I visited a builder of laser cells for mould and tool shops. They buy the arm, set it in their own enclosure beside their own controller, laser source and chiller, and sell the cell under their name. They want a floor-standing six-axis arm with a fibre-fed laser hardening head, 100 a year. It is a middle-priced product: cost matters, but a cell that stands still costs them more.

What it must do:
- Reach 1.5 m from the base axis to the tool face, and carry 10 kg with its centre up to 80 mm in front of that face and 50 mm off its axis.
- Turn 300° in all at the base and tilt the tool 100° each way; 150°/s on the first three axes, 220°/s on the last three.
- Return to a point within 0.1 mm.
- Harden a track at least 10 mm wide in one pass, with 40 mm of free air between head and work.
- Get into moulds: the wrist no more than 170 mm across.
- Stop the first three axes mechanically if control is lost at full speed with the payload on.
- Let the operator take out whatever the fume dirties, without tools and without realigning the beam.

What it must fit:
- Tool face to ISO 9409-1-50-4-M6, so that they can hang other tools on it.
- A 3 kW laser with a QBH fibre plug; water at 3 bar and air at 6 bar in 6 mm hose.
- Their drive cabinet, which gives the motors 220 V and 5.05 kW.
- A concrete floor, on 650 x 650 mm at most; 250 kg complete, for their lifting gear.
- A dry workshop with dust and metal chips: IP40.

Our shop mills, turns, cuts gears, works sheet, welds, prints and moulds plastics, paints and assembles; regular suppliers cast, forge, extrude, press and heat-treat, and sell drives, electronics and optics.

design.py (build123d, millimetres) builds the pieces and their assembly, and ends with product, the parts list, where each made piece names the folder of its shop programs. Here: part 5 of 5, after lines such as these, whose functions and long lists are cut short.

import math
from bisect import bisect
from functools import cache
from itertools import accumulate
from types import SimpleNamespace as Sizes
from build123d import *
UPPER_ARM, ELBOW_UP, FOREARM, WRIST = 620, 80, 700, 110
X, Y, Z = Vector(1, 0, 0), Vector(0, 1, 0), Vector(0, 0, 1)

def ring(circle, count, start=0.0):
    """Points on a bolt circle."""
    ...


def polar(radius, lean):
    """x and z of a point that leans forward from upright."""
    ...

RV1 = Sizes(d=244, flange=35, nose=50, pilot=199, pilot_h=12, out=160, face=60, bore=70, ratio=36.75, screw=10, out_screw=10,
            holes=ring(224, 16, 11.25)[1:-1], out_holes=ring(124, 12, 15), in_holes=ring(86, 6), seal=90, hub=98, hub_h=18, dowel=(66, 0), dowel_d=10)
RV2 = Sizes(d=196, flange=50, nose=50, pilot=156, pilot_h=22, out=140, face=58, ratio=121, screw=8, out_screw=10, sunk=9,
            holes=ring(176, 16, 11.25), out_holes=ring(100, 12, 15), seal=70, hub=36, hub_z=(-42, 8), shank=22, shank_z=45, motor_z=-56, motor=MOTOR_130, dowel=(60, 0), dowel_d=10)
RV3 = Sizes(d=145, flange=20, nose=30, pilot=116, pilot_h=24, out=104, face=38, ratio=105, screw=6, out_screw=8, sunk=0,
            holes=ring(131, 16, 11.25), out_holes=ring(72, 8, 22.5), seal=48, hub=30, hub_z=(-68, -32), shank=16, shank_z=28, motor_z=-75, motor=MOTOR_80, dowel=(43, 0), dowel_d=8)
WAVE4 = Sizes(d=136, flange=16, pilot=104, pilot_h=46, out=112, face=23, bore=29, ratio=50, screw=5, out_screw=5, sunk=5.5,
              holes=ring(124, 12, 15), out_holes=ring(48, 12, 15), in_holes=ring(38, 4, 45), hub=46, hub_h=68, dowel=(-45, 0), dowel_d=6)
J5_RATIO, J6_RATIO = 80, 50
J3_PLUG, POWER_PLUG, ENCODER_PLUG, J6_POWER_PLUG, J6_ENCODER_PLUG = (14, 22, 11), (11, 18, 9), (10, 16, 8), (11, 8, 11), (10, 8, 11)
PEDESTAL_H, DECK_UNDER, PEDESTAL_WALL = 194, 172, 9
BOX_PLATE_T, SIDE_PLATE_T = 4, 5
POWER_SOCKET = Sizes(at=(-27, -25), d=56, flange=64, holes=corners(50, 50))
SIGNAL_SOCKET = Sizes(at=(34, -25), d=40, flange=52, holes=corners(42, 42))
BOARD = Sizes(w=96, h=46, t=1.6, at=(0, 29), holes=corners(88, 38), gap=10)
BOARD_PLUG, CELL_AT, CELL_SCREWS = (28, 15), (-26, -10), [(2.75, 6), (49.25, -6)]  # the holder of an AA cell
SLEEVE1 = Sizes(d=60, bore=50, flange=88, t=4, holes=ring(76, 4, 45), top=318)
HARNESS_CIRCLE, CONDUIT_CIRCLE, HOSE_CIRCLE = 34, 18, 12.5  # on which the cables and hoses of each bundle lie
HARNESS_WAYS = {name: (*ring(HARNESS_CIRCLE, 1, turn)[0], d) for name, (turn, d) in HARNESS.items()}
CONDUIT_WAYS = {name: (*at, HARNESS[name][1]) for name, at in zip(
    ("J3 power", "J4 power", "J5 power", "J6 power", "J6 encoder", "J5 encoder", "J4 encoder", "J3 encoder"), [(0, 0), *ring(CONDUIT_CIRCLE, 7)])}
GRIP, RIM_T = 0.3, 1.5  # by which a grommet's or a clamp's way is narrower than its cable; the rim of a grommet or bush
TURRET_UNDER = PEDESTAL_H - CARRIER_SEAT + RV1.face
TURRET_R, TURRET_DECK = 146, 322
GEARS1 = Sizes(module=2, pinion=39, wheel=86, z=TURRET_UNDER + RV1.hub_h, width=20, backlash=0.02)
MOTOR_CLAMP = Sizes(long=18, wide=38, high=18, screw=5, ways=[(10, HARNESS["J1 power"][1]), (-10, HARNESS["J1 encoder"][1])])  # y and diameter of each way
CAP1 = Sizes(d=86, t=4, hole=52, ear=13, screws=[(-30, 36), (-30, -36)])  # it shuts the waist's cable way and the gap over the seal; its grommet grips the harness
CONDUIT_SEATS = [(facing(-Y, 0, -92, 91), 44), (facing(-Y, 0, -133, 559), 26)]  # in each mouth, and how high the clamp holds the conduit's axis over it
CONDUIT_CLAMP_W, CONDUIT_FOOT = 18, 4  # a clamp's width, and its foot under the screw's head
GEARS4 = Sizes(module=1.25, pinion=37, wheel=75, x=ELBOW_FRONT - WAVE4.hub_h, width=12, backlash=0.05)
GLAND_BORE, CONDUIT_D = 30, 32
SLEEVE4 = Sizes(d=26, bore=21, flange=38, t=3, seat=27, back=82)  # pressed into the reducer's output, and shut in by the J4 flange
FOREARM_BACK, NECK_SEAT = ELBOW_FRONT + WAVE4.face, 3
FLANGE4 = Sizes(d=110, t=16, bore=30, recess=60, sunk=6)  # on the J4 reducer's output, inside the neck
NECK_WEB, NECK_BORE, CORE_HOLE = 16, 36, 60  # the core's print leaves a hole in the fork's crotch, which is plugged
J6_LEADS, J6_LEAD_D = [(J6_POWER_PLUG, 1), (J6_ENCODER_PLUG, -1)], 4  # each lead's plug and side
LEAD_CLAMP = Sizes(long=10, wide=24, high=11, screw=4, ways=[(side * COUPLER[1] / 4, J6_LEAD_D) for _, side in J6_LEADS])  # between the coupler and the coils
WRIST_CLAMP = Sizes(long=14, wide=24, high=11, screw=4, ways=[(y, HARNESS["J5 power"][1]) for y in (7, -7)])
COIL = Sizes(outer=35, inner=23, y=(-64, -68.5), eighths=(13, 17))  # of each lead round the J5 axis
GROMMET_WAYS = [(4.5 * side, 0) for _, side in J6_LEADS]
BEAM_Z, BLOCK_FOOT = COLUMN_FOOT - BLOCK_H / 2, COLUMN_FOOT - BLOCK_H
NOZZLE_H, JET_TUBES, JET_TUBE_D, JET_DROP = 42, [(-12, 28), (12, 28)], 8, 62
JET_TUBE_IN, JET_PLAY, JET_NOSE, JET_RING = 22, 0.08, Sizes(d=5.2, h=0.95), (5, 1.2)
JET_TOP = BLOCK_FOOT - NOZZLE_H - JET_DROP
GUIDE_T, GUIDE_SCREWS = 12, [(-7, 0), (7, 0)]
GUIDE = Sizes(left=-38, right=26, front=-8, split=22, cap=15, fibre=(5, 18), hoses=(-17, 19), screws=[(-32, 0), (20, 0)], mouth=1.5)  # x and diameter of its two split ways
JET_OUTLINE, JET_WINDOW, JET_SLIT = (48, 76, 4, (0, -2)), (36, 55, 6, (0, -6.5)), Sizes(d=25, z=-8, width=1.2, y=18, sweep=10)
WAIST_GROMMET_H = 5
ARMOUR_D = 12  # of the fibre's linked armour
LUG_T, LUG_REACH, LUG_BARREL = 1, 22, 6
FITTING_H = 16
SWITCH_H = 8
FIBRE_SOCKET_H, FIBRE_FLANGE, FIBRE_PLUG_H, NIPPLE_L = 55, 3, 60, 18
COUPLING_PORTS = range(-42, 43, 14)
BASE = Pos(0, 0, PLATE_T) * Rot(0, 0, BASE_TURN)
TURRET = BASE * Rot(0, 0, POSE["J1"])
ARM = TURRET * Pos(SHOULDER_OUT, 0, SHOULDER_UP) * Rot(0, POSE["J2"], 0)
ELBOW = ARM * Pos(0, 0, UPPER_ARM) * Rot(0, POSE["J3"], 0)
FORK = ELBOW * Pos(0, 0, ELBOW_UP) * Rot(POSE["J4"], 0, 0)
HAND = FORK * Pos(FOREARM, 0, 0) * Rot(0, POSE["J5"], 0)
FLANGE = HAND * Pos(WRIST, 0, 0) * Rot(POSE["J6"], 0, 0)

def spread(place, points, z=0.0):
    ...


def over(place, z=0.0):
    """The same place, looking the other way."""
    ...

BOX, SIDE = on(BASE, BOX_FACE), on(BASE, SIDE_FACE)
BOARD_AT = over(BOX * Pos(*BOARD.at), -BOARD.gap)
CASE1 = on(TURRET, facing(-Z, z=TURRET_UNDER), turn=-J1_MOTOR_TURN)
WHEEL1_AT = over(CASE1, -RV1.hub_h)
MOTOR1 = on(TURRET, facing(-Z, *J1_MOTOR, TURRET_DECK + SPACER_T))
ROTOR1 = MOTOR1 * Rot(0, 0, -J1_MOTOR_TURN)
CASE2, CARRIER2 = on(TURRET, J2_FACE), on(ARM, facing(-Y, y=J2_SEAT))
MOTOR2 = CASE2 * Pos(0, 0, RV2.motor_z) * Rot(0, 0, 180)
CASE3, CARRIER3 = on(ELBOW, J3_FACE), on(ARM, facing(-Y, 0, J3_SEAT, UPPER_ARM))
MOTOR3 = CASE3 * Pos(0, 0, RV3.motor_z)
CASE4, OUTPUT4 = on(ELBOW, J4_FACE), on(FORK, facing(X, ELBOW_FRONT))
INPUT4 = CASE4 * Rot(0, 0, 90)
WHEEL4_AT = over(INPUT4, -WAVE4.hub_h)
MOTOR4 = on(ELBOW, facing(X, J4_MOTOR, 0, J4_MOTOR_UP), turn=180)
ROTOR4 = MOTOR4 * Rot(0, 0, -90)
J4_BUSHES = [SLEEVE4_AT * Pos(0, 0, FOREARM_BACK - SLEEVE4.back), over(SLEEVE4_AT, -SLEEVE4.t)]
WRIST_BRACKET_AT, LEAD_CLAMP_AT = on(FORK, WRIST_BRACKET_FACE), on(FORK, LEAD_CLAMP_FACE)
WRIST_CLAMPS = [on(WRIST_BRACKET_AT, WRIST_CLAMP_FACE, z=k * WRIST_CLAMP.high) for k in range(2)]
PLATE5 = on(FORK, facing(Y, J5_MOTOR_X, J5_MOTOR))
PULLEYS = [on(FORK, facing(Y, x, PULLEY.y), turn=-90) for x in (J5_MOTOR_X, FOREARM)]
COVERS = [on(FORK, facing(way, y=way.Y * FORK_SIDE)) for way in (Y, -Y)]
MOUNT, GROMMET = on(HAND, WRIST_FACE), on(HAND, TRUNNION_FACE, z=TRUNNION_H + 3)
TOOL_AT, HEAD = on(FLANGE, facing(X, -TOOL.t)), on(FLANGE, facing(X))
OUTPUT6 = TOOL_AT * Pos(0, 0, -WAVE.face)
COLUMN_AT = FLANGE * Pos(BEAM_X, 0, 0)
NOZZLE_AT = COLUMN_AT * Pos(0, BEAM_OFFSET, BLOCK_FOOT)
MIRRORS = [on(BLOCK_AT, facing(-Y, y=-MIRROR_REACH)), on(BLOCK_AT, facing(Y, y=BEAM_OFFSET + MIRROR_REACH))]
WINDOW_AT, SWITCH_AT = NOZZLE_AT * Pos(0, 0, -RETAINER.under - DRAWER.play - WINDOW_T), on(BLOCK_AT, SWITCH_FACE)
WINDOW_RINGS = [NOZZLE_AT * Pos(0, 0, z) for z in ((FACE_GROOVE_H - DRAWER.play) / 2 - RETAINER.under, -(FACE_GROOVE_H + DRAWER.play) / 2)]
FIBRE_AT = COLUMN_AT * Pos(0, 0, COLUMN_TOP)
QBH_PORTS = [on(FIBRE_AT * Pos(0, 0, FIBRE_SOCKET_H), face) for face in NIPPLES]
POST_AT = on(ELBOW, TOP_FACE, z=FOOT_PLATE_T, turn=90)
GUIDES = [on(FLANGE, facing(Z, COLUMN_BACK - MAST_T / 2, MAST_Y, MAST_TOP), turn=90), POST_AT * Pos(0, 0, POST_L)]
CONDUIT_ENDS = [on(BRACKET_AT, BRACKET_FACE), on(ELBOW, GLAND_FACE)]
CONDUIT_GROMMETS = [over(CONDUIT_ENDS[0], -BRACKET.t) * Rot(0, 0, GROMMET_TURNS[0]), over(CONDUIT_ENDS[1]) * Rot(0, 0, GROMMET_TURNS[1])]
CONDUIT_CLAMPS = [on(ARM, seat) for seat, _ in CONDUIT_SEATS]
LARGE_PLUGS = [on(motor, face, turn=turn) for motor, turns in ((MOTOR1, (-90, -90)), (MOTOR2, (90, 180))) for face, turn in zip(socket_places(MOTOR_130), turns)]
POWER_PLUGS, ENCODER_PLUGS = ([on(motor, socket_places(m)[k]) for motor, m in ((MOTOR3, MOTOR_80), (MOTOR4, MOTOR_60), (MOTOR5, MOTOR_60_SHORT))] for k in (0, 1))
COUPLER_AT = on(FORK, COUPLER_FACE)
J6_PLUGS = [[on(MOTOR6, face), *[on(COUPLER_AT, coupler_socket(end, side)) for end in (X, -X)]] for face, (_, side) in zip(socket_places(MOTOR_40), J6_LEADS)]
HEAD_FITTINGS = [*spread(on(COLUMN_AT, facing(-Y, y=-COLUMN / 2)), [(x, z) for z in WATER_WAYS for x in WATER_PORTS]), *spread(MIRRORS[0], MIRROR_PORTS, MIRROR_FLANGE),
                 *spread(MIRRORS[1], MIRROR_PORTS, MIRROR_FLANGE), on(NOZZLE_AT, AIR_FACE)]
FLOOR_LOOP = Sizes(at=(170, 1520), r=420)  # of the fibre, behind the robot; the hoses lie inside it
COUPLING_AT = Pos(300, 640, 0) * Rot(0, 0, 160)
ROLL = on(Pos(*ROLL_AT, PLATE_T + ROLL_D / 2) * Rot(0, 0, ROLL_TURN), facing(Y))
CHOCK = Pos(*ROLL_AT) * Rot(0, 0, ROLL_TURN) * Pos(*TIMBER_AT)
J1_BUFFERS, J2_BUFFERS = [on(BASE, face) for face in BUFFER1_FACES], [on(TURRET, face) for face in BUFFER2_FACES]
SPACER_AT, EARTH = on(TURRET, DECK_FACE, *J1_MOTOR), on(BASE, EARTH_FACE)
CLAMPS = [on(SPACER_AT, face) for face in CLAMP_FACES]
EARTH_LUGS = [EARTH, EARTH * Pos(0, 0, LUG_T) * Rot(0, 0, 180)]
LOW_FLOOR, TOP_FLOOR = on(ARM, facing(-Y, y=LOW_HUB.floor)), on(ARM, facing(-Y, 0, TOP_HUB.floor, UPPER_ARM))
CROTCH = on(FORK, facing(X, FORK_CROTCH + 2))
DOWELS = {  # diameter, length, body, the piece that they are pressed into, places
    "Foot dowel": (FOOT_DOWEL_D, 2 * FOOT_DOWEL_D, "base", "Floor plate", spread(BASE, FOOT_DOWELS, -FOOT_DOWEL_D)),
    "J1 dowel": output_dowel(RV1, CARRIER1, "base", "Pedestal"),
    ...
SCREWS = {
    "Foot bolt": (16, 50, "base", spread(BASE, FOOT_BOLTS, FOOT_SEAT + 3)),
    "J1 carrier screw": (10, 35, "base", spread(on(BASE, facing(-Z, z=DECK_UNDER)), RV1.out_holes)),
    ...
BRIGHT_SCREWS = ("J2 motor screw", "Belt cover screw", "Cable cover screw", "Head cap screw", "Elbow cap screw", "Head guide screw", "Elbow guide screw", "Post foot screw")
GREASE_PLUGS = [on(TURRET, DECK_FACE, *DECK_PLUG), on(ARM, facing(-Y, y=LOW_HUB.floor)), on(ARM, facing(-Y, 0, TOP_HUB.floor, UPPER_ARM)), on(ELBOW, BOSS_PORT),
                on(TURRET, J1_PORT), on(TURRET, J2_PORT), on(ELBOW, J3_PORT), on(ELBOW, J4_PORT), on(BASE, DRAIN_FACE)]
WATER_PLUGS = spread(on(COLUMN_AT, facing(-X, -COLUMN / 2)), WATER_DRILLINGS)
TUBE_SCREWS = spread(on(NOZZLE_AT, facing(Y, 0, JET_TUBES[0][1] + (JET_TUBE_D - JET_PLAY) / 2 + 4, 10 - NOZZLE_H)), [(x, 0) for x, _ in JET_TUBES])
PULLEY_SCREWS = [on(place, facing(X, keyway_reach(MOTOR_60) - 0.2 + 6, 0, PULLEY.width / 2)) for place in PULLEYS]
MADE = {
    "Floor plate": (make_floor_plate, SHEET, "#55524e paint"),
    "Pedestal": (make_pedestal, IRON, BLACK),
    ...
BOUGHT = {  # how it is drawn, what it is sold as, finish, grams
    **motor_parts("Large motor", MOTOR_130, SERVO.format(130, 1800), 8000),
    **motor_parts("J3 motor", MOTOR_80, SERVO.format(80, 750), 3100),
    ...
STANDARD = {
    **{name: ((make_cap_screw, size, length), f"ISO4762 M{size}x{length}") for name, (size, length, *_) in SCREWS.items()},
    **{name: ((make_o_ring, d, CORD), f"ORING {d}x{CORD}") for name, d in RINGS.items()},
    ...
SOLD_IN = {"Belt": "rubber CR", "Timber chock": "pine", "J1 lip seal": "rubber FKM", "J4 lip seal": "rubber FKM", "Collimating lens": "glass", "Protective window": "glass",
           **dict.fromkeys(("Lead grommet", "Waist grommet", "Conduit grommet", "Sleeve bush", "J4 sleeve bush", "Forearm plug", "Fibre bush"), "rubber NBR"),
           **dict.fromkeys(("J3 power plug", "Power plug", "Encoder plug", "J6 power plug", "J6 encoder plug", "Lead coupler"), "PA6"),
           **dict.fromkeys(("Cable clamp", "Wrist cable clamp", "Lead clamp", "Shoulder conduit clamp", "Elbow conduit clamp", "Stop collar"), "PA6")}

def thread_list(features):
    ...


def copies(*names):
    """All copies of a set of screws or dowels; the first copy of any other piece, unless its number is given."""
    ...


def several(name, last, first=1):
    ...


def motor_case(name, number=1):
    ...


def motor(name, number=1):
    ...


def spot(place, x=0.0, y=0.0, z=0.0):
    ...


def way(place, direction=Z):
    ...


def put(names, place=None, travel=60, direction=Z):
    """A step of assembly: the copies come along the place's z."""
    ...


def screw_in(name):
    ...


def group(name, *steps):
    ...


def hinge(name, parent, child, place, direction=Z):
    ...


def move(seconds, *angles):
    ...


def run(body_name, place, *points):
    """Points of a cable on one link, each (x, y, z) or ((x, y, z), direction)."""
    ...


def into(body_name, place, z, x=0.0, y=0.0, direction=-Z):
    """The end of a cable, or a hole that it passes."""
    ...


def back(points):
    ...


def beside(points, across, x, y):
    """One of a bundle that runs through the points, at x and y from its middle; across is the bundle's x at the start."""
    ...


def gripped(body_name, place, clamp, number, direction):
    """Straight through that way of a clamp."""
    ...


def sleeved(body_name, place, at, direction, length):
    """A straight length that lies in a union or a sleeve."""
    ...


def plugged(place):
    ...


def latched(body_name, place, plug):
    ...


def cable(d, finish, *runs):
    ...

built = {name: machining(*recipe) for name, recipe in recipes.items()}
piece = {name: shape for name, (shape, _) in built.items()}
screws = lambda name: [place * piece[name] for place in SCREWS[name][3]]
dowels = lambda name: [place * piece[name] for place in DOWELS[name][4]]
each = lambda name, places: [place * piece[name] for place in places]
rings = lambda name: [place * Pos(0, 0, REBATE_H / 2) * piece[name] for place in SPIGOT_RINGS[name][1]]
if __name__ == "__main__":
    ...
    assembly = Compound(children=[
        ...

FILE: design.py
        NOZZLE_AT * piece["Window retainer"],  # Window retainer-1

        *each("Window ring", WINDOW_RINGS),  # Window ring
        *each("Jet tube", spread(NOZZLE_AT, JET_TUBES, JET_TOP - BLOCK_FOOT)),  # Jet tube
        *each("Jet ring", spread(NOZZLE_AT, JET_TUBES, JET_TUBE_IN - JET_NOSE.h / 2 - NOZZLE_H)),  # Jet ring
        *each("Tube set screw", TUBE_SCREWS),  # Tube set screw
        NOZZLE_AT * Pos(0, 0, JET_TOP - BLOCK_FOOT) * piece["Cross jet"],  # Cross jet-1
        COUPLING_AT * piece["Supply coupling"],  # Supply coupling-1
        ROLL * piece["Steel roll"],  # Steel roll-1
        CHOCK * piece["Timber chock"],  # Timber chock-1
        *rings("Large motor ring"),  # Large motor ring
        *rings("Spacer ring"),  # Spacer ring
        *rings("J3 motor ring"),  # J3 motor ring
        *rings("J4 motor ring"),  # J4 motor ring
        *rings("J1 sleeve ring"),  # J1 sleeve ring
        *dowels("Foot dowel"),  # Foot dowel
        *dowels("J1 dowel"),  # J1 dowel
        *dowels("J2 dowel"),  # J2 dowel
        *dowels("J3 dowel"),  # J3 dowel
        *dowels("J4 dowel"),  # J4 dowel
        *dowels("J5 dowel"),  # J5 dowel
        *dowels("Mount dowel"),  # Mount dowel
        *dowels("J6 dowel"),  # J6 dowel
        *dowels("Tool dowel"),  # Tool dowel
        *dowels("Adapter dowel"),  # Adapter dowel
        *dowels("Collimator dowel"),  # Collimator dowel
        *dowels("Mirror dowel"),  # Mirror dowel
        *screws("Foot bolt"),  # Foot bolt
        *screws("J1 carrier screw"),  # J1 carrier screw
        *screws("J1 sleeve screw"),  # J1 sleeve screw
        *screws("Connector plate screw"),  # Connector plate screw
        *screws("Socket screw"),  # Socket screw
        *screws("Board screw"),  # Board screw
        *screws("Side plate screw"),  # Side plate screw
        *screws("Earth screw"),  # Earth screw
        *screws("Left buffer screw"),  # Left buffer screw
        *screws("Right buffer screw"),  # Right buffer screw
        *screws("J1 case screw"),  # J1 case screw
        *screws("J1 wheel screw"),  # J1 wheel screw
        *screws("J1 pinion screw"),  # J1 pinion screw
        *screws("J1 motor screw"),  # J1 motor screw
        *screws("J1 cable screw"),  # J1 cable screw
        *screws("J2 cable screw"),  # J2 cable screw
        *screws("Stop pin screw"),  # Stop pin screw
        *screws("Waist cap screw"),  # Waist cap screw
        *screws("Bracket screw"),  # Bracket screw
        *screws("Turret fitting screw"),  # Turret fitting screw
        *screws("J2 case screw"),  # J2 case screw
        *screws("J2 motor screw"),  # J2 motor screw
        *screws("J2 input screw"),  # J2 input screw
        *screws("Front buffer screw"),  # Front buffer screw
        *screws("Rear buffer screw"),  # Rear buffer screw
        *screws("J2 output screw"),  # J2 output screw
        *screws("J3 output screw"),  # J3 output screw
        *screws("J3 buffer screw"),  # J3 buffer screw
        *screws("Conduit clamp screw"),  # Conduit clamp screw
        *screws("J3 case screw"),  # J3 case screw
        *screws("J3 motor screw"),  # J3 motor screw
        *screws("J3 input screw"),  # J3 input screw
        *screws("Hood screw"),  # Hood screw
        *screws("J4 case screw"),  # J4 case screw
        *screws("J4 wheel screw"),  # J4 wheel screw
        *screws("J4 pinion screw"),  # J4 pinion screw
        *screws("J4 motor screw"),  # J4 motor screw
        *screws("Elbow cover screw"),  # Elbow cover screw
        *screws("Elbow fitting screw"),  # Elbow fitting screw
        *screws("Post screw"),  # Post screw
        *screws("Post foot screw"),  # Post foot screw
        *screws("Elbow guide screw"),  # Elbow guide screw
        *screws("Elbow cap screw"),  # Elbow cap screw
        *screws("J4 output screw"),  # J4 output screw
        *screws("Neck screw"),  # Neck screw
        *screws("Wrist bracket screw"),  # Wrist bracket screw
        *screws("Wrist clamp screw"),  # Wrist clamp screw
        *screws("Lead clamp screw"),  # Lead clamp screw
        *screws("J5 case screw"),  # J5 case screw
        *screws("J5 motor screw"),  # J5 motor screw
        *screws("J5 plate screw"),  # J5 plate screw
        *screws("Coupler screw"),  # Coupler screw
        *screws("Belt cover screw"),  # Belt cover screw
        *screws("Cable cover screw"),  # Cable cover screw
        *screws("J5 output screw"),  # J5 output screw
        *screws("Trunnion screw"),  # Trunnion screw
        *screws("J6 motor screw"),  # J6 motor screw
        *screws("J6 case screw"),  # J6 case screw
        *screws("Tool flange screw"),  # Tool flange screw
        *screws("Adapter screw"),  # Adapter screw
        *screws("Head plate screw"),  # Head plate screw
        *screws("Collimator screw"),  # Collimator screw
        *screws("Fibre socket screw"),  # Fibre socket screw
        *screws("Mirror block screw"),  # Mirror block screw
        *screws("First mirror screw"),  # First mirror screw
        *screws("Second mirror screw"),  # Second mirror screw
        *screws("Window block screw"),  # Window block screw
        *screws("Retainer screw"),  # Retainer screw
        *screws("Head guide screw"),  # Head guide screw
        *screws("Head cap screw"),  # Head cap screw
    ])

    pieces = {name: {"folder": name.lower().replace(" ", "_"), "material": material, "finish": finish} for name, (_, material, finish) in MADE.items()}
    pieces |= {name: {"bought": sold_as, "finish": finish, "grams": grams} for name, (_, sold_as, finish, grams) in BOUGHT.items()}
    pieces |= {name: {"bought": sold_as} | ({"finish": "zinc steel" if name in BRIGHT_SCREWS else "blackened steel"} if name in SCREWS else {}) for name, (_, sold_as) in STANDARD.items()}
    for name in BOUGHT:
        if threads := thread_list(built[name][1]):
            pieces[name]["threads"] = threads
    for name in ("Steel roll", "Timber chock"):
        pieces[name]["prop"] = True
    for name, material in SOLD_IN.items():
        pieces[name]["material"] = material

    bodies = {
        "base": ["Floor plate"],
        "turret": ["Turret", "J1 reducer case", "J1 case ring", "J1 bearing outer ring", "J1 lip seal", "Motor spacer", "Spacer ring", *several("Large motor ring", 2), *several("Cable clamp", 2),
                   *several("Grease plug", 6, 5), *motor_case("Large motor", 1), *motor_case("Large motor", 2), *several("Large power plug", 2), *several("Large encoder plug", 2),
                   "Stop pin", "Waist cap", "Waist grommet", "Conduit bracket", "Conduit fitting-1", "Conduit grommet-1", "Grease plug-1", "J2 reducer case", "J2 case ring", "Yellow J2 buffer", "Black J2 buffer"],
        "J1 wheel": ["J1 reducer input", "J1 wheel", "J1 bearing inner ring"],
        "J1 rotor": ["Large motor rotor-1", "J1 pinion", "J1 pinion washer"],
        "J2 rotor": ["Large motor rotor-2", "J2 reducer input"],
        "upper arm": ["Upper arm", "J2 reducer carrier", "J2 carrier ring", "J2 clamp ring", "J3 reducer carrier", "J3 carrier ring", "J3 clamp ring", "Black buffer", "Grease plug-2", "Grease plug-3",
                      "Shoulder conduit clamp", "Elbow conduit clamp"],
        "elbow": ["Elbow housing", "J3 reducer case", "J3 case ring", *motor_case("J3 motor"), *motor_case("J4 motor"), "J3 hood", "J4 lip seal", "J4 reducer case",
                  "J3 power plug", "Power plug-1", *several("Encoder plug", 2), "Guide cap-2", "Stop collar", "Conduit grommet-2",
                  "J4 case ring", "Elbow cover", "Conduit fitting-2", "Grease plug-4", "Post foot", "Elbow post", "Hose guide-2", "J3 motor ring", "J4 motor ring", *several("Grease plug", 8, 7)],
        "J3 rotor": ["J3 motor rotor", "J3 reducer input"],
        "J4 wheel": ["J4 reducer input", "J4 wheel"],
        "J4 rotor": ["J4 motor rotor", "J4 pinion", "J4 pinion washer"],
        "forearm": ["Forearm", "J4 reducer output", "J4 sleeve", "J5 motor plate", *motor_case("J5 motor"), "Power plug-2", "Encoder plug-3", "Belt", "J5 reducer case", "J5 bearing outer ring",
                    "J4 flange", *several("J4 sleeve bush", 2), "Wrist bracket", *several("Wrist cable clamp", 2), "Lead clamp",
                    "Forearm plug", "Lead coupler", *several("J6 power plug", 3, 2), *several("J6 encoder plug", 3, 2), *several("Forearm gasket", 2), *several("Forearm cover", 2)],
        "J5 input": ["J5 reducer input", "Pulley-2", "Pulley set screw-2"],
        "J5 rotor": ["J5 motor rotor", "Pulley-1", "Pulley set screw-1"],
        "wrist": ["Wrist body", "J5 reducer output", "J5 bearing inner ring", "Trunnion", "Lead grommet", "J6 power plug-1", "J6 encoder plug-1", "J6 motor mount", *motor_case("J6 motor"), "J6 reducer case"],
        "J6 rotor": ["J6 motor rotor", "J6 reducer input"],
        "head": ["Tool flange", "J6 reducer output", "Head adapter", "Head plate", "Head mast", "Hose guide-1", "Guide cap-1", "Fibre bush-1", "Collimator", *several("Water plug", 2), "Fibre socket", "Fibre plug",
                 "Collimating lens", "Optic ring", "Lens sleeve", "Mirror block", "Thermal switch", "Copper mirror", "Focusing mirror", "Window block", "Window drawer", "Thumb screw", "Protective window", "Window retainer",
                 *several("Window ring", 2), *several("Jet ring", 2), *several("Jet tube", 2), *several("Tube set screw", 2), "Cross jet", *several("Hose fitting", len(HEAD_FITTINGS))],
    }

    order = [
        put("Floor plate"), put("Foot dowel", BASE, 15),
        group("waist",
              put("Turret"),
              put("J1 lip seal", CASE1, 80), put("Stop pin", CASE1, 50), screw_in("Stop pin screw"),
              group("J1 drive",
                    put(["J1 reducer case", "J1 reducer carrier", "J1 reducer input"]),
                    put("J1 case ring", WHEEL1_AT, 30), put("J1 wheel", WHEEL1_AT), screw_in("J1 wheel screw"),
                    put(["J1 bearing outer ring", "J1 bearing inner ring"], WHEEL1_AT, 20)),
              put("@J1 drive", CASE1, 110), screw_in("J1 case screw"), put("J1 carrier ring", CASE1, 10),
              group("pedestal", put("Pedestal"), put("J1 dowel", BASE, 20),
                    put("Yellow J1 buffer-1", J1_BUFFERS[0], 10), screw_in("Left buffer screw"), put("Yellow J1 buffer-2", J1_BUFFERS[1], 10), screw_in("Right buffer screw")),
              put("@pedestal", CASE1, 80), screw_in("J1 carrier screw"), put("J1 sleeve ring", CASE1, 10), put("J1 sleeve", CASE1, 340), screw_in("J1 sleeve screw"),
              put("Sleeve bush", CASE1, 20), put("Earth lug-1", EARTH, 10), put("Earth lug-2", EARTH, 10), put("Earth washer", EARTH, 10), screw_in("Earth screw")),
        put("@waist", BASE, 60), put(several("Foot washer", 4), BASE, 10), screw_in("Foot bolt"),
        group("cap", put("Waist cap"), put("Waist grommet", BASE, 10)), put("@cap", BASE, 20), screw_in("Waist cap screw"),
        *[put(f"Grease plug-{k}", GREASE_PLUGS[k - 1], 15) for k in (1, 5, 6, 9)],
        put("Side plate", SIDE, 20), screw_in("Side plate screw"),
        group("connectors",
              put("Connector plate"), put(["Power socket", "Signal socket"], BOX, 30), screw_in("Socket screw"),
              put(several("Board spacer", 4), BOARD_AT, 10), put("Battery board", BOARD_AT, 20), screw_in("Board screw")),
        put("@connectors", BOX, 40), screw_in("Connector plate screw"),
        group("spacer", put("Motor spacer"), put("Cable clamp-1", CLAMPS[0], 10), screw_in("J1 cable screw"), put("Cable clamp-2", CLAMPS[1], 10), screw_in("J2 cable screw")),
        put("Spacer ring", BASE, 10), put("@spacer", BASE, 20), put("Large motor ring-1", BASE, 10),
        put("Yellow J2 buffer", J2_BUFFERS[0], 10), screw_in("Front buffer screw"), put("Black J2 buffer", J2_BUFFERS[1], 10), screw_in("Rear buffer screw"),
        group("bracket", put("Conduit bracket"), put("Conduit fitting-1", CONDUIT_ENDS[0], 10), screw_in("Turret fitting screw"), put("Conduit grommet-1", CONDUIT_GROMMETS[0], 15)),
        put("@bracket", BASE, 40), screw_in("Bracket screw"),
        group("J1 motor", put(motor("Large motor", 1)), put("J1 pinion", MOTOR1, 60), put("J1 pinion washer", MOTOR1, 60), screw_in("J1 pinion screw")),
        put("@J1 motor", BASE, 130), screw_in("J1 motor screw"),
        put("J2 case ring", CASE2, 10), put(["J2 reducer case", "J2 reducer carrier", "J2 reducer input"], CASE2, 70), screw_in("J2 case screw"),
        put("Large motor ring-2", over(MOTOR2), 10), put(motor("Large motor", 2), over(MOTOR2), 70), screw_in("J2 motor screw"), screw_in("J2 input screw"),
        *[put(name, place, 14) for name, place in zip(("Large power plug-1", "Large encoder plug-1", "Large power plug-2", "Large encoder plug-2"), LARGE_PLUGS)],
        put("J2 carrier ring", CASE2, 10),
        group("upper arm", put("Upper arm"), put(["J2 dowel", "J3 dowel", "Black buffer"], over(CASE2), 40), screw_in("J3 buffer screw"),
              put(["Shoulder conduit clamp", "Elbow conduit clamp"], CASE2, 90), screw_in("Conduit clamp screw")),
        put("@upper arm", CASE2, 70), put("J2 clamp ring", LOW_FLOOR, 100), screw_in("J2 output screw"),
        group("elbow",
              put("Elbow housing"),
              put("J3 case ring", CASE3, 30), put(["J3 reducer case", "J3 reducer carrier", "J3 reducer input"], CASE3, 100), screw_in("J3 case screw"),
              put("J3 motor ring", over(MOTOR3), 50), put(motor("J3 motor"), over(MOTOR3), 110), screw_in("J3 motor screw"), screw_in("J3 input screw"), put("J3 carrier ring", CASE3, 10),
              put("J4 lip seal", CASE4, 110), put("J4 case ring", CASE4, 10),
              group("J4 drive", put(["J4 reducer case", "J4 reducer output", "J4 reducer input"]), put("J4 wheel", WHEEL4_AT, 10), screw_in("J4 wheel screw"), put("J4 sleeve", CASE4, 140)),
              put("@J4 drive", CASE4, 120), screw_in("J4 case screw"), put("J4 sleeve bush-1", J4_BUSHES[0], 10), put("J4 sleeve bush-2", J4_BUSHES[1], 10),
              group("J4 flange", put("J4 flange"), put("J4 dowel", CASE4, 25)), put("@J4 flange", CASE4, 15), screw_in("J4 output screw"),
              *[put(f"Grease plug-{k}", GREASE_PLUGS[k - 1], 20) for k in (4, 7, 8)], put("J4 motor ring", over(MOTOR4), 110),
              group("J4 motor", put(motor("J4 motor")), put("J4 pinion", MOTOR4, 40), put("J4 pinion washer", MOTOR4, 10), screw_in("J4 pinion screw")),
              put("@J4 motor", over(MOTOR4), 160), screw_in("J4 motor screw"),
              put("J3 power plug", POWER_PLUGS[0], 5), put("Encoder plug-1", ENCODER_PLUGS[0], 5), put("Power plug-1", POWER_PLUGS[1], 5), put("Encoder plug-2", ENCODER_PLUGS[1], 5)),
        put("@elbow", over(CASE3), 50), put("J3 clamp ring", TOP_FLOOR, 70), screw_in("J3 output screw"), put(["Grease plug-2", "Grease plug-3"], CASE2, 15),
        group("forearm",
              put("Forearm"), put("Forearm plug", CROTCH, 140),
              group("wrist clamps", put("Wrist bracket"), *[put(f"Wrist cable clamp-{k}", WRIST_CLAMPS[0], 10) for k in (1, 2)], screw_in("Wrist clamp screw")),
              put("@wrist clamps") | {"path": [way(FORK, 62 * X), way(FORK, -70 * Y)]}, screw_in("Wrist bracket screw"),  # through the J5 motor's window
              group("wrist", put("Wrist body"), put("J5 dowel", COVERS[0], 15), put("Mount dowel", MOUNT, 12)), put("@wrist", FORK, 130, X),
              put(["J5 reducer case", "J5 reducer output", "J5 reducer input"], COVERS[0], 50), screw_in("J5 case screw"), put("J5 output screw", COVERS[1], 110),
              group("J6 motor", put("J6 motor mount"), put(motor("J6 motor"), over(MOUNT), 30), screw_in("J6 motor screw")),
              put("@J6 motor", MOUNT, 110), put(["J6 reducer case", "J6 reducer output", "J6 reducer input"], MOUNT, 30), screw_in("J6 case screw"),
              put(["J6 power plug-1", "J6 encoder plug-1"], COVERS[1], 45),  # through the trunnion's seat, once the motor is in
              group("trunnion", put("Trunnion"), put(["J5 bearing outer ring", "J5 bearing inner ring"], COVERS[0], 20)),
              put("@trunnion", COVERS[1], 30), screw_in("Trunnion screw"), put("Lead grommet", COVERS[1], 20),
              put("Lead coupler", COUPLER_AT, 20), screw_in("Coupler screw"), *[put([f"J6 power plug-{k}", f"J6 encoder plug-{k}"], J6_PLUGS[0][k - 1], 5) for k in (2, 3)],
              put("Lead clamp", LEAD_CLAMP_AT, 20), screw_in("Lead clamp screw"),
              group("flange", put("Tool flange"), put("J6 dowel", over(HEAD), 10), put("Tool dowel", HEAD, 10)), put("@flange", MOUNT, 10), screw_in("Tool flange screw"),
              group("J5 motor", put("J5 motor plate"), put(motor("J5 motor"), over(PLATE5), 35), screw_in("J5 motor screw")),
              put("@J5 motor", PLATE5, 130), put("Power plug-2", POWER_PLUGS[2], 4), put("Encoder plug-3", ENCODER_PLUGS[2], 4),
              put(several("Pulley", 2), PLATE5, 20), put(several("Pulley set screw", 2), PULLEY_SCREWS[0], 14),
              put("Belt") | {"in_place": "wound"},  # the endless belt slides on with its pulleys
              screw_in("J5 plate screw")),  # with the motor drawn back in its slots by 60 N
        put("@forearm", CASE4, 30), *[put(name, place, 80) for name, place in zip(copies("Neck screw"), SCREWS["Neck screw"][3])],
        group("gland", put("Conduit fitting-2"), put("Conduit grommet-2", CONDUIT_GROMMETS[1], 15)), put("@gland", CONDUIT_ENDS[1], 10), screw_in("Elbow fitting screw"),
        put("J3 hood", over(CASE3), 120), screw_in("Hood screw"), put("Elbow cover", over(CASE4), 40), screw_in("Elbow cover screw"),
        put("Forearm gasket-1", COVERS[0], 20), put("Forearm cover-1", COVERS[0], 20), screw_in("Belt cover screw"),
        put("Forearm gasket-2", COVERS[1], 20), put("Forearm cover-2", COVERS[1], 20), screw_in("Cable cover screw"),
        group("post", put("Post foot"), put("Elbow post", POST_AT, 10), screw_in("Post screw"), put("Hose guide-2", POST_AT, 10), screw_in("Elbow guide screw")),
        put("@post", POST_AT, 20), screw_in("Post foot screw"),
        group("adapter", put("Head adapter"), put("Adapter dowel", HEAD, 10)), put("@adapter", HEAD, 15), screw_in("Adapter screw"),
        group("head",
              put("Collimator"), put(several("Water plug", 2), WATER_PLUGS[0], 8), put("Collimator dowel", over(HEAD), 10),
              put("Optic ring", over(COLUMN_AT), 40), put("Collimating lens", over(COLUMN_AT), 40), put("Lens sleeve", over(COLUMN_AT), 30),
              group("block", put("Mirror block"), put("Mirror dowel-1", MIRRORS[0], 8), put("Mirror dowel-2", MIRRORS[1], 8), put("Thermal switch", SWITCH_AT, 8)),
              put("@block", over(COLUMN_AT), 10), screw_in("Mirror block screw"),
              put("Copper mirror", MIRRORS[0], 45), screw_in("First mirror screw"), put("Focusing mirror", MIRRORS[1], 45), screw_in("Second mirror screw"),
              put("Window block", over(COLUMN_AT), 10), screw_in("Window block screw"),
              group("jet", put("Cross jet"), put(several("Jet tube", 2), NOZZLE_AT, 10), put(several("Jet ring", 2), NOZZLE_AT, 5)),  # the tubes stand in a gauge block while they are soldered
              put("@jet", over(COLUMN_AT), 35), put(several("Tube set screw", 2), TUBE_SCREWS[0], 8),  # with the tubes pushed home by 100 N
              *[put(name, place, 6) for name, place in zip(several("Hose fitting", len(HEAD_FITTINGS)), HEAD_FITTINGS)],
              put("Fibre socket", FIBRE_AT, 10), screw_in("Fibre socket screw"),
              put("Head mast", over(HEAD), 10), put("Head plate", over(HEAD), 10), screw_in("Collimator screw"), put("Hose guide-1", FIBRE_AT, 10), screw_in("Head guide screw")),
        put("@head", HEAD, 20), screw_in("Head plate screw"), put("Fibre plug", FIBRE_AT, 50),
        put("Fibre bush-1", GUIDES[0], 15, Y), put("Guide cap-1", GUIDES[0], 15, Y), screw_in("Head cap screw"),
        put("Guide cap-2", GUIDES[1], 15, Y), screw_in("Elbow cap screw"), put("Stop collar", GUIDES[1], 10),
        group("retainer", put("Window retainer"), put("Window ring-1", over(NOZZLE_AT), 4), put("Window ring-2", NOZZLE_AT, 4)),
        group("drawer", put("Window drawer"), put("Protective window", NOZZLE_AT, 10), put("@retainer", NOZZLE_AT, 10), screw_in("Retainer screw")),
        put("@drawer", NOZZLE_AT, 50, X), put("Thumb screw", NOZZLE_AT, 15, X),
        put("Supply coupling", BASE, 20), put("Steel roll", BASE, 20), put("Timber chock", CHOCK, 40, X),
    ]

    on_base, on_turret = lambda *points: run("base", BASE, *points), lambda *points: run("turret", TURRET, *points)
    on_elbow, on_fork, on_head = lambda *points: run("elbow", ELBOW, *points), lambda *points: run("forearm", FORK, *points), lambda *points: run("head", FLANGE, *points)
    slack_loop = on_base(((0, 0, DECK_UNDER + 12), -Z), ((0, 0, DECK_UNDER - 25), -Z), (-12, -16, 86), (6, -70, 48), (72, -78, 36), (106, -10, 34), (82, 68, 36), (8, 98, 46), (-56, 60, 76), (-98, 16, 106), ((-150, 0, 120), -X))
    on_arm = lambda *points: run("upper arm", ARM, *points)
    in_clamp = lambda k: sleeved("upper arm", CONDUIT_CLAMPS[k], (0, 0, CONDUIT_SEATS[k][1]), (0, 1, 0), CONDUIT_CLAMP_W)
    # The conduit is clamped on each side of J2 and of J3, and slides on nothing. It is of polyurethane, for a moving radius of 60:
    # over the ranges its 470 at the shoulder bend to 80 at least, and its 250 at the elbow to 62
    conduit = [*sleeved("turret", CONDUIT_ENDS[0], (0, 0, 24), (0, 0, 1), 16), *on_turret((-44, -158, 350), (39, -200, 347)), *on_arm((-49, -190, -86), (-7, -155, -10)),
               *in_clamp(0), *on_arm((0, -143, 165), (0, -156, 245), (0, -164, 355), (0, -162, 480)), *in_clamp(1),
               *on_arm((2, -176, 629)), *on_elbow((12, -186, 69), (32, -156, 119)), *sleeved("elbow", CONDUIT_ENDS[1], (0, 0, 24), (0, 0, -1), 16)]

    def harness(name, *runs):
        """From its socket's clamp round a slack loop in the pedestal and up the J1 sleeve to the waist's grommet: 0.95 m lies free to twist, 175 degrees a metre.
        J3 to J6 go on through the conduit, and a grommet grips them at each of its ends."""
        (x, y, d), socket_at = HARNESS_WAYS[name], POWER_SOCKET.at if "power" in name else SIGNAL_SOCKET.at
        points = [*back(beside([*slack_loop, *into("base", BOX, BOX_PLATE_T - 18, *socket_at, Z)], way(BASE, X), x, -y)),
                  *on_turret(*[((x, y, z), Z) for z in (SLEEVE1.top, TURRET_DECK + CAP1.t + WAIST_GROMMET_H)])]
        if name in CONDUIT_WAYS:
            (bend, *runs), (x, y, _), (first, last) = runs, CONDUIT_WAYS[name], CONDUIT_GROMMETS
            points += [*bend, *into("turret", first, RIM_T, x, y), *beside(conduit, way(first, X), x, -y), *into("elbow", last, RIM_T, x, -y, Z)]
        return cable(d, "black rubber", points, *runs)

    def clamped(axis, kind):
        return gripped("turret", CLAMPS[axis - 1], MOTOR_CLAMP, kind == "encoder", X if axis == 2 else -X)

    def through_j4(y, side):
        """Through the bushed J4 sleeve, with slack in the neck, and through a clamp; then past the J5 motor on that side.
        These four are torsion cables for 360 degrees a metre: 0.5 m lies free between the elbow's grommet and the clamp."""
        in_sleeve = [((x, 3 * y, 3 * side), X) for x in (SLEEVE4.back - RIM_T, FOREARM_BACK + SLEEVE4.t + RIM_T, FOREARM_BACK + FLANGE4.t + NECK_WEB)]
        slack = on_fork(*in_sleeve, (305, 4 * y + 8, 4 * side + 14), (375, 5 * y - 12, 5 * side - 6))
        return [*slack, *gripped("forearm", WRIST_CLAMPS[y > 0], WRIST_CLAMP, side < 0, -X), *on_fork(*[((x, 4 * y - 11, 35 * side), X) for x in (518, 545)])]

    def coiled(lead):
        """A J6 lead, plugged and gripped at both ends. Over 0.4 m of it lies under the cover like a clock spring, so J5 bends it and doesn't twist it."""
        (plug, side), (at_motor, at_coupler, _), y, steps = J6_LEADS[lead], J6_PLUGS[lead], COIL.y[lead], COIL.eighths[lead]
        turns = [polar(COIL.outer + (COIL.inner - COIL.outer) * k / steps, 180 - 45 * k) for k in range(steps + 1)]
        return cable(J6_LEAD_D, "black rubber", back(latched("forearm", at_coupler, plug)), gripped("forearm", LEAD_CLAMP_AT, LEAD_CLAMP, lead, X),
                     on_fork((674, y + 3, 4 * side - 25), *[(FOREARM + x, y, z) for x, z in turns]),
                     run("wrist", HAND, *[(x * side, y + rise, z * side) for x, rise, z in ((-26, 1, -9), (-10, 1, -18), (0, 0, -10), (3, 3, -4))]),
                     into("wrist", GROMMET, 0, *GROMMET_WAYS[lead]), latched("wrist", at_motor, plug))

    def earth(socket_at, lug):
        side = math.copysign(1, socket_at[0])
        return [*into("base", BOX, BOX_PLATE_T - 18, socket_at[0] - 10 * side, socket_at[1] - 14), *on_base((-190, 26 * side, 148), (-125, 60 * side, 156), (-92, 48 * side, 165)),
                *into("base", lug, LUG_BARREL / 2, 0, LUG_REACH, -Y)]

    from_port = lambda port: into("base", COUPLING_AT, 12, COUPLING_PORTS[port], -33, -Y)
    through_guide = lambda body_name, guide, x, direction: into(body_name, guide, GUIDE_T / 2, x, GUIDE.split, direction)

    def floor_loop(radius, high):
        """From the coupling round the loop that the arm draws on."""
        return run("base", Pos(*FLOOR_LOOP.at), *[((x, y, high), (-y, x, 0)) for x, y in ring(2 * radius, 8)[:5]])

    hose_way = [*floor_loop(FLOOR_LOOP.r - 40, 10), *run("base", Location(), (-62, 1090, 44), (50, 885, 170), (56, 595, 480)), *on_elbow((-320, -8, -220), (-85, -30, 155), (50, -19, 360)),
                *through_guide("elbow", GUIDES[1], GUIDE.hoses[0], Z), *on_elbow((170, -14, 670), (440, -6, 735), (660, 14, 590)), *on_head((0, -18, 310)), *through_guide("head", GUIDES[0], GUIDE.hoses[0], -Z)]

    def overhead(port, place):
        """From the coupling on the floor, over the elbow's post, down through the head's guide."""
        return [*from_port(port), *back(beside(back(hose_way), way(FLANGE, X), *ring(HOSE_CIRCLE, 6)[place]))]

    # Fibre and hoses are clamped at the coupling and on the head's mast only, 6 m apart. They slide through the elbow's guide, and draw on the loop on the floor;
    # the hanging run's weight takes them back, until the collar stops on the guide and leaves an arch of 1.2 m, in which the hoses are tied to the fibre.
    # J1 to J3 take 2.8 m at most between coupling and guide. Beyond it the wrist takes 1.9 at J6 = 180, and 3 when J4 and J6 wind it one and a half times round the forearm.
    # The fibre's linked armour locks at a radius of 200 all the way, and spreads the twist: 90 degrees a metre at most
    armoured = [*from_port(0), *floor_loop(FLOOR_LOOP.r, ARMOUR_D / 2), *run("base", Location(), (-92, 1090, 71), (-10, 888, 191), (23, 602, 482)), *on_elbow((-320, -16, -186), (-87, -1, 157), (50, 3, 358)),
                *through_guide("elbow", GUIDES[1], GUIDE.fibre[0], Z), *on_elbow((81, 5, 563), (185, 7, 716), (469, 13, 773), (674, 31, 594)),
                *on_head((0, 9, 310)), *through_guide("head", GUIDES[0], GUIDE.fibre[0], -Z)]
    strain_relief = [*on_head(((70, 10, 199), (-12, -19, -45))), *into("head", FIBRE_AT, FIBRE_SOCKET_H + FIBRE_PLUG_H)]
    wrapped = sleeved("head", FLANGE, (13, 246, 219), (4, -1, 4), 25)
    unions = [sleeved("head", FLANGE, at, direction, 26) for at, direction in (((62, 163, 85), (1, 1, -9)), ((64, 110, 182), (-1, 8, -2)), ((72, 152, 76), (2, 6, -8)))]
    hose_end = lambda number: into("head", HEAD_FITTINGS[number - 1], FITTING_H - 6)
    nipple = lambda k: into("head", QBH_PORTS[k], NIPPLE_L - 6)
    switch_way = [*overhead(6, 2), *on_head((12, 12, 183), (12, 71, 171), (39, 150, 130), (50, 208, 45), (48, 185, -45), (95, 120, -75), (132, 52, -85)), *into("head", SWITCH_AT, SWITCH_H)]

    # Supply, all from the cabinet, which is left out:
    #   motor rail   six servo stages, 220 V three-phase; 10 A (28 A peak) J1 and J2, 4.8 A (14 A) J3, 2.8 A J4, 1.6 A J5, 1.1 A J6
    #   brake rail   24 V, 3 A, one switched output for each brake
    #                each motor has a power cable of 6 cores from the Power socket: phases, earth, brake
    #   encoder rail 5 V, 1 A, and a serial pair from each stage; 3.6 V, 0.3 mA from the battery board when the cabinet is off
    #                each motor has a screened encoder cable of 3 pairs from the Signal socket, and no plug carries both kinds
    #   earth        from each socket to the pedestal's own screw, and by each power cable to its motor's frame
    #   laser enable 24 V, 50 mA, one loop: the safety relay, the chiller's flow switch, the fibre plug's interlock rings and thermal switch
    #                (by two cores in the fibre's jacket), and the mirror block's thermal switch (by its leads to the coupling)
    # The stop buttons, the cell's door and any drive fault drop the two-channel safety relay: it opens the drives' contactor, the brake rail and the laser enable.
    # The stages and their breaker protect the motors' cables; the cell has a fuse, and a diode against charging.
    # Each cable is drawn as one strand
    # The water carries a corrosion inhibitor, and passes the aluminium collimator before the copper mirrors.
    cables = [
        harness("J1 power", on_turret((-10, 28, 360), (-38, 44, 370)), clamped(1, "power"), on_turret((-111, 40, 397), (-115, 32, 454)), plugged(LARGE_PLUGS[0])),
        harness("J1 encoder", on_turret((-18, 24, 351)), clamped(1, "encoder"), on_turret((-101, 49, 378), (-107, 51, 479)), plugged(LARGE_PLUGS[1])),
        harness("J2 power", on_turret((28, 48, 378)), clamped(2, "power"), on_turret((55, 178, 375), (101, 179, 382)), plugged(LARGE_PLUGS[2])),
        harness("J2 encoder", on_turret((37, 62, 360)), clamped(2, "encoder"), on_turret((62, 200, 338), (115, 260, 323), (145, 289, 365), (167, 275, 401)), plugged(LARGE_PLUGS[3])),
        cable(CONDUIT_D, "black rubber", conduit),  # it holds the next eight
        harness("J3 power", on_turret((-36, 17, 365), (-67, 4, 375)), on_elbow((38, -19, 92), (29, -4, 79), (21, 27, 64), (19, 45, 56)), latched("elbow", POWER_PLUGS[0], J3_PLUG)),

        harness("J3 encoder", on_turret((-14, 25, 380), (-31, 24, 385)), on_elbow((31, -33, 111), (20, 0, 90), (13, 29, 75), (5, 74, 57)), latched("elbow", ENCODER_PLUGS[0], ENCODER_PLUG)),
        harness("J4 power", on_turret((-29, -1, 352), (-60, -6, 356)), on_elbow((56, -32, 120), (43, -14, 115)), latched("elbow", POWER_PLUGS[1], POWER_PLUG)),
        harness("J4 encoder", on_turret((-12, -3, 363), (-42, -5, 368)), on_elbow((29, -42, 124), (32, -17, 111), (25, -7, 107)), latched("elbow", ENCODER_PLUGS[1], ENCODER_PLUG)),
        harness("J5 power", on_turret((-28, -6, 356), (-58, -5, 362)), on_elbow((50, -33, 119), (51, -26, 112)), through_j4(1, -1), on_fork((569, 5, -29), (575, 12, -4)), latched("forearm", POWER_PLUGS[2], POWER_PLUG)),
        harness("J5 encoder", on_turret((-5, -7, 368), (-40, -5, 386)), on_elbow((22, -38, 121), (44, -19, 83)), through_j4(1, 1), on_fork((571, -4, 27), (578, -15, 7)), latched("forearm", ENCODER_PLUGS[2], ENCODER_PLUG)),
        harness("J6 power", on_turret((-31, 0, 362), (-78, -13, 364)), on_elbow((25, -33, 131), (58, -5, 79)), through_j4(-1, 1), on_fork((570, -30, 20), (572, -35, 14)), latched("forearm", J6_PLUGS[0][2], J6_POWER_PLUG)),
        harness("J6 encoder", on_turret((-15, -8, 366), (-52, -5, 380)), on_elbow((35, -38, 124), (48, -11, 96)), through_j4(-1, -1), on_fork((570, -32, -27), (571, -34, -27)), latched("forearm", J6_PLUGS[1][2], J6_ENCODER_PLUG)),
        coiled(0), coiled(1),
        cable(4, "red rubber", into("base", BOARD_AT, BOARD.t, *BOARD_PLUG, Z), on_base((-203, 31, 98)), into("base", BOX, BOX_PLATE_T - 18, SIGNAL_SOCKET.at[0], SIGNAL_SOCKET.at[1] + 3, Z)),  # battery
        cable(4, "#9bbf2e plastic", earth(POWER_SOCKET.at, EARTH_LUGS[0])), cable(4, "#9bbf2e plastic", earth(SIGNAL_SOCKET.at, EARTH_LUGS[1])),  # earth
        cable(9, "#e6c73c rubber", armoured, on_head((-10, 40, 134), (-46, 121, 95), (-44, 218, 136), (13, 246, 219), (84, 181, 271), (96, 73, 259), (86, 39, 239)), strain_relief),
        cable(ARMOUR_D, "#e6c73c rubber", armoured),
        cable(14, "#d9a55a plastic", wrapped),  # tape, against chafing on the hoses
        *[cable(10, "#f2f0ea plastic", points) for points in unions],  # push-in unions, at which the head comes off
        cable(11, "stainless steel", strain_relief),
        cable(6, "#f2f0ea plastic", overhead(4, 1), on_head((34, 55, 170), (50, 136, 153)), unions[0], on_head((66, 127, 37), (80, 54, 85), (92, 4, 92), (85, -54, 74), (75, -66, 29)), hose_end(2)),  # water in
        cable(6, "#f2f0ea plastic", back(hose_end(1)), on_head((55, -62, -16)), hose_end(3)),
        cable(6, "#f2f0ea plastic", back(hose_end(4)), on_head((74, -71, -77)), hose_end(6)),
        cable(6, "#f2f0ea plastic", back(hose_end(5)), on_head((48, -77, -122), (37, -52, -167), (23, 29, -159), (36, 118, -184), (69, 147, -160), (74, 130, -108)), hose_end(8)),  # mirror to mirror
        cable(6, "#f2f0ea plastic", overhead(2, 3), on_head((-3, 16, 180), (13, 71, 165), (46, 149, 129), (56, 207, 45), (56, 187, -46), (53, 132, -94)), hose_end(7)),  # water out
        cable(6, "#f2f0ea plastic", overhead(5, 0), on_head((55, 2, 174), (68, 62, 186)), unions[1], on_head((60, 145, 145), (57, 111, 111)), nipple(0)),  # the fibre plug's water, 2 litres a minute
        cable(6, "#f2f0ea plastic", overhead(3, 5), on_head((43, -3, 172), (64, 73, 182), (57, 121, 166), (71, 111, 112)), nipple(1)),
        cable(6, "#f2f0ea plastic", overhead(1, 4), on_head((14, 8, 170), (49, 62, 136)), unions[2], on_head((83, 165, -36), (130, 131, -99), (132, 92, -131)), hose_end(9)),  # air
        *[cable(2, "#f2f0ea plastic", beside(switch_way, X, x, 0)) for x in (-1, 1)],  # the thermal switch's two leads
    ]

    product = {
        "name": "Six-axis arm with laser hardening head",
        "yearly": 100,
        "pieces": pieces,
        "bodies": {name: copies(*members, *[screw for screw, (_, _, owner, *_) in (SCREWS | DOWELS).items() if owner == name]) for name, members in bodies.items()},
        "joins": [
            *[[dowel, host + "-1", "press"] for name, (_, _, _, host, _) in DOWELS.items() for dowel in copies(name)],
            ["J4 sleeve-1", "J4 reducer output-1", "press"],
            ["J1 lip seal-1", "Turret-1", "press"], ["J4 lip seal-1", "Elbow housing-1", "press"],
            ["J1 bearing inner ring-1", "J1 wheel-1", "press"], ["J5 bearing inner ring-1", "Trunnion-1", "press"],
            ["Lead grommet-1", "Trunnion-1", "press"], ["Forearm plug-1", "Forearm-1", "press"], ["Sleeve bush-1", "J1 sleeve-1", "press"],
            *[[bush, "J4 sleeve-1", "press"] for bush in several("J4 sleeve bush", 2)], ["Waist grommet-1", "Waist cap-1", "press"],
            *[[f"Conduit grommet-{k}", f"Conduit fitting-{k}", "press"] for k in (1, 2)],
            *[[plug, f"{axis} motor brake-1", "snap"] for plug, axis in (("J3 power plug-1", "J3"), ("Power plug-1", "J4"), ("Power plug-2", "J5"))],
            *[[plug, f"{axis} motor encoder-1", "snap"] for plug, axis in zip(several("Encoder plug", 3), ("J3", "J4", "J5"))],
            *[[plug, seat, "snap"] for kind in ("power", "encoder") for plug, seat in zip(several(f"J6 {kind} plug", 3), ("J6 motor brake-1", "Lead coupler-1", "Lead coupler-1"))],
            *[[tube_name, "Cross jet-1", "solder"] for tube_name in several("Jet tube", 2)],  # tin-silver, which leaves the copper hard
            ["Steel roll-1", "Floor plate-1", "rests"],
        ],
        "joints": [
            hinge("J1", "base", "turret", TURRET * Pos(0, 0, TURRET_UNDER)), hinge("J2", "turret", "upper arm", ARM, Y), hinge("J3", "upper arm", "elbow", ELBOW, Y),
            hinge("J4", "elbow", "forearm", OUTPUT4), hinge("J5", "forearm", "wrist", HAND, Y), hinge("J6", "wrist", "head", OUTPUT6),
            hinge("J1 wheel", "turret", "J1 wheel", WHEEL1_AT), hinge("J1 rotor", "turret", "J1 rotor", over(ROTOR1)),
            hinge("J2 rotor", "turret", "J2 rotor", over(MOTOR2)), hinge("J3 rotor", "elbow", "J3 rotor", over(MOTOR3)),
            hinge("J4 wheel", "elbow", "J4 wheel", INPUT4), hinge("J4 rotor", "elbow", "J4 rotor", ROTOR4),
            hinge("J5 input", "forearm", "J5 input", PULLEYS[1]), hinge("J5 rotor", "forearm", "J5 rotor", PULLEYS[0]),
            hinge("J6 rotor", "wrist", "J6 rotor", MOUNT),
        ],
        "couples": [
            {"follows": "J1 wheel", "drive": "J1", "ratio": RV1.ratio, "between": ["J1 reducer input-1", "J1 reducer carrier-1"], "unit": True},
            {"follows": "J1 rotor", "drive": "J1 wheel", "ratio": -GEARS1.wheel / GEARS1.pinion, "between": ["J1 pinion-1", "J1 wheel-1"]},
            {"follows": "J2 rotor", "drive": "J2", "ratio": RV2.ratio, "between": ["J2 reducer input-1", "J2 reducer carrier-1"], "unit": True},
            {"follows": "J3 rotor", "drive": "J3", "ratio": -RV3.ratio, "between": ["J3 reducer input-1", "J3 reducer carrier-1"], "unit": True},
            {"follows": "J4 wheel", "drive": "J4", "ratio": -WAVE4.ratio, "between": ["J4 reducer input-1", "J4 reducer output-1"], "unit": True},
            {"follows": "J4 rotor", "drive": "J4 wheel", "ratio": -GEARS4.wheel / GEARS4.pinion, "between": ["J4 pinion-1", "J4 wheel-1"]},
            {"follows": "J5 input", "drive": "J5", "ratio": -J5_RATIO, "between": ["J5 reducer input-1", "J5 reducer output-1"], "unit": True},
            {"follows": "J5 rotor", "drive": "J5 input", "between": ["Pulley-1", "Pulley-2"], "belt": "Belt-1"},
            {"follows": "J6 rotor", "drive": "J6", "ratio": -J6_RATIO, "between": ["J6 reducer input-1", "J6 reducer output-1"], "unit": True},
        ],
        "drives": [  # rated: motor torque x ratio x 0.8 (0.7 for strain wave), or the reducer's rating if less; peak: the drives' limit
            {"joint": "J1", "by": ["Large motor stator-1", "Large motor rotor-1"], "rated": 370, "peak": 980, "speed": 190, "brake": True},
            {"joint": "J2", "by": ["Large motor stator-2", "Large motor rotor-2"], "rated": 550, "peak": 1000, "speed": 150, "brake": True},  # limited for the J2 stops
            {"joint": "J3", "by": ["J3 motor stator-1", "J3 motor rotor-1"], "rated": 200, "peak": 500, "speed": 223, "brake": True},
            {"joint": "J4", "by": ["J4 motor stator-1", "J4 motor rotor-1"], "rated": 39, "peak": 98, "speed": 250, "brake": True},
            {"joint": "J5", "by": ["J5 motor stator-1", "J5 motor rotor-1"], "rated": 22, "peak": 43, "speed": 270, "brake": True},
            {"joint": "J6", "by": ["J6 motor stator-1", "J6 motor rotor-1"], "rated": 11, "peak": 33, "speed": 336, "brake": True},
        ],
        "tools": [{"on": "Tool flange-1", "at": spot(HEAD), "payload_kg": 10}],
        "cables": cables,
        "order": order,
        "show": [
            move(1.6, 75, -9, 58, -117, -43, 99), move(0.7, 62, 7, 59, -173, -64, 135),
            {"light": True, "seconds": 0.1},  # the beam hardens a track along the roll
            *[move(0.7, *angles) | {"steady": True} for angles in ((65, 10, 59, -190, -73, 146), (70, 13, 59, -196, -81, 151), (76, 17, 59, -200, -89, 151))],
            {"light": False, "seconds": 0.1},
            move(0.5, 81, 0, 57, -196, -77, 170), move(1.6, 0, 0, 0, 0, 0, 0),
        ],
        "stands": False, "mounted": ["Floor plate-1"],  # at work four M12 anchors hold the plate to the floor; they are left out
        "beside": ["Supply coupling-1"],
        "spec": {
            "grams": 217000,  # the arm's 150 kg, and by estimate 63 kg of floor plate and 4 kg of head
            "volts": 220, "watts": 5050,  # what the cabinet gives the six motors; the cabinet itself takes 380 V
            "ip": 40,
            "flows": [
                {"of": "air", "bar": 6, "in": spot(HEAD_FITTINGS[8], z=3), "out": spot(NOZZLE_AT, 0, JET_SLIT.y + 6, JET_TOP - BLOCK_FOOT + JET_SLIT.z + JET_SLIT.width / 2)},
                *[{"of": "water", "bar": 3, "in": spot(a, z=3), "out": spot(b, z=3), "bore": 2} for a, b in zip(HEAD_FITTINGS[0:8:2], HEAD_FITTINGS[1:8:2])],
                {"of": "water", "bar": 3, "in": spot(QBH_PORTS[0], z=12), "out": spot(QBH_PORTS[1], z=12), "bore": 2},
            ],
            "mates": [["Tool flange-1", "PCD 50"]],
        },
    }
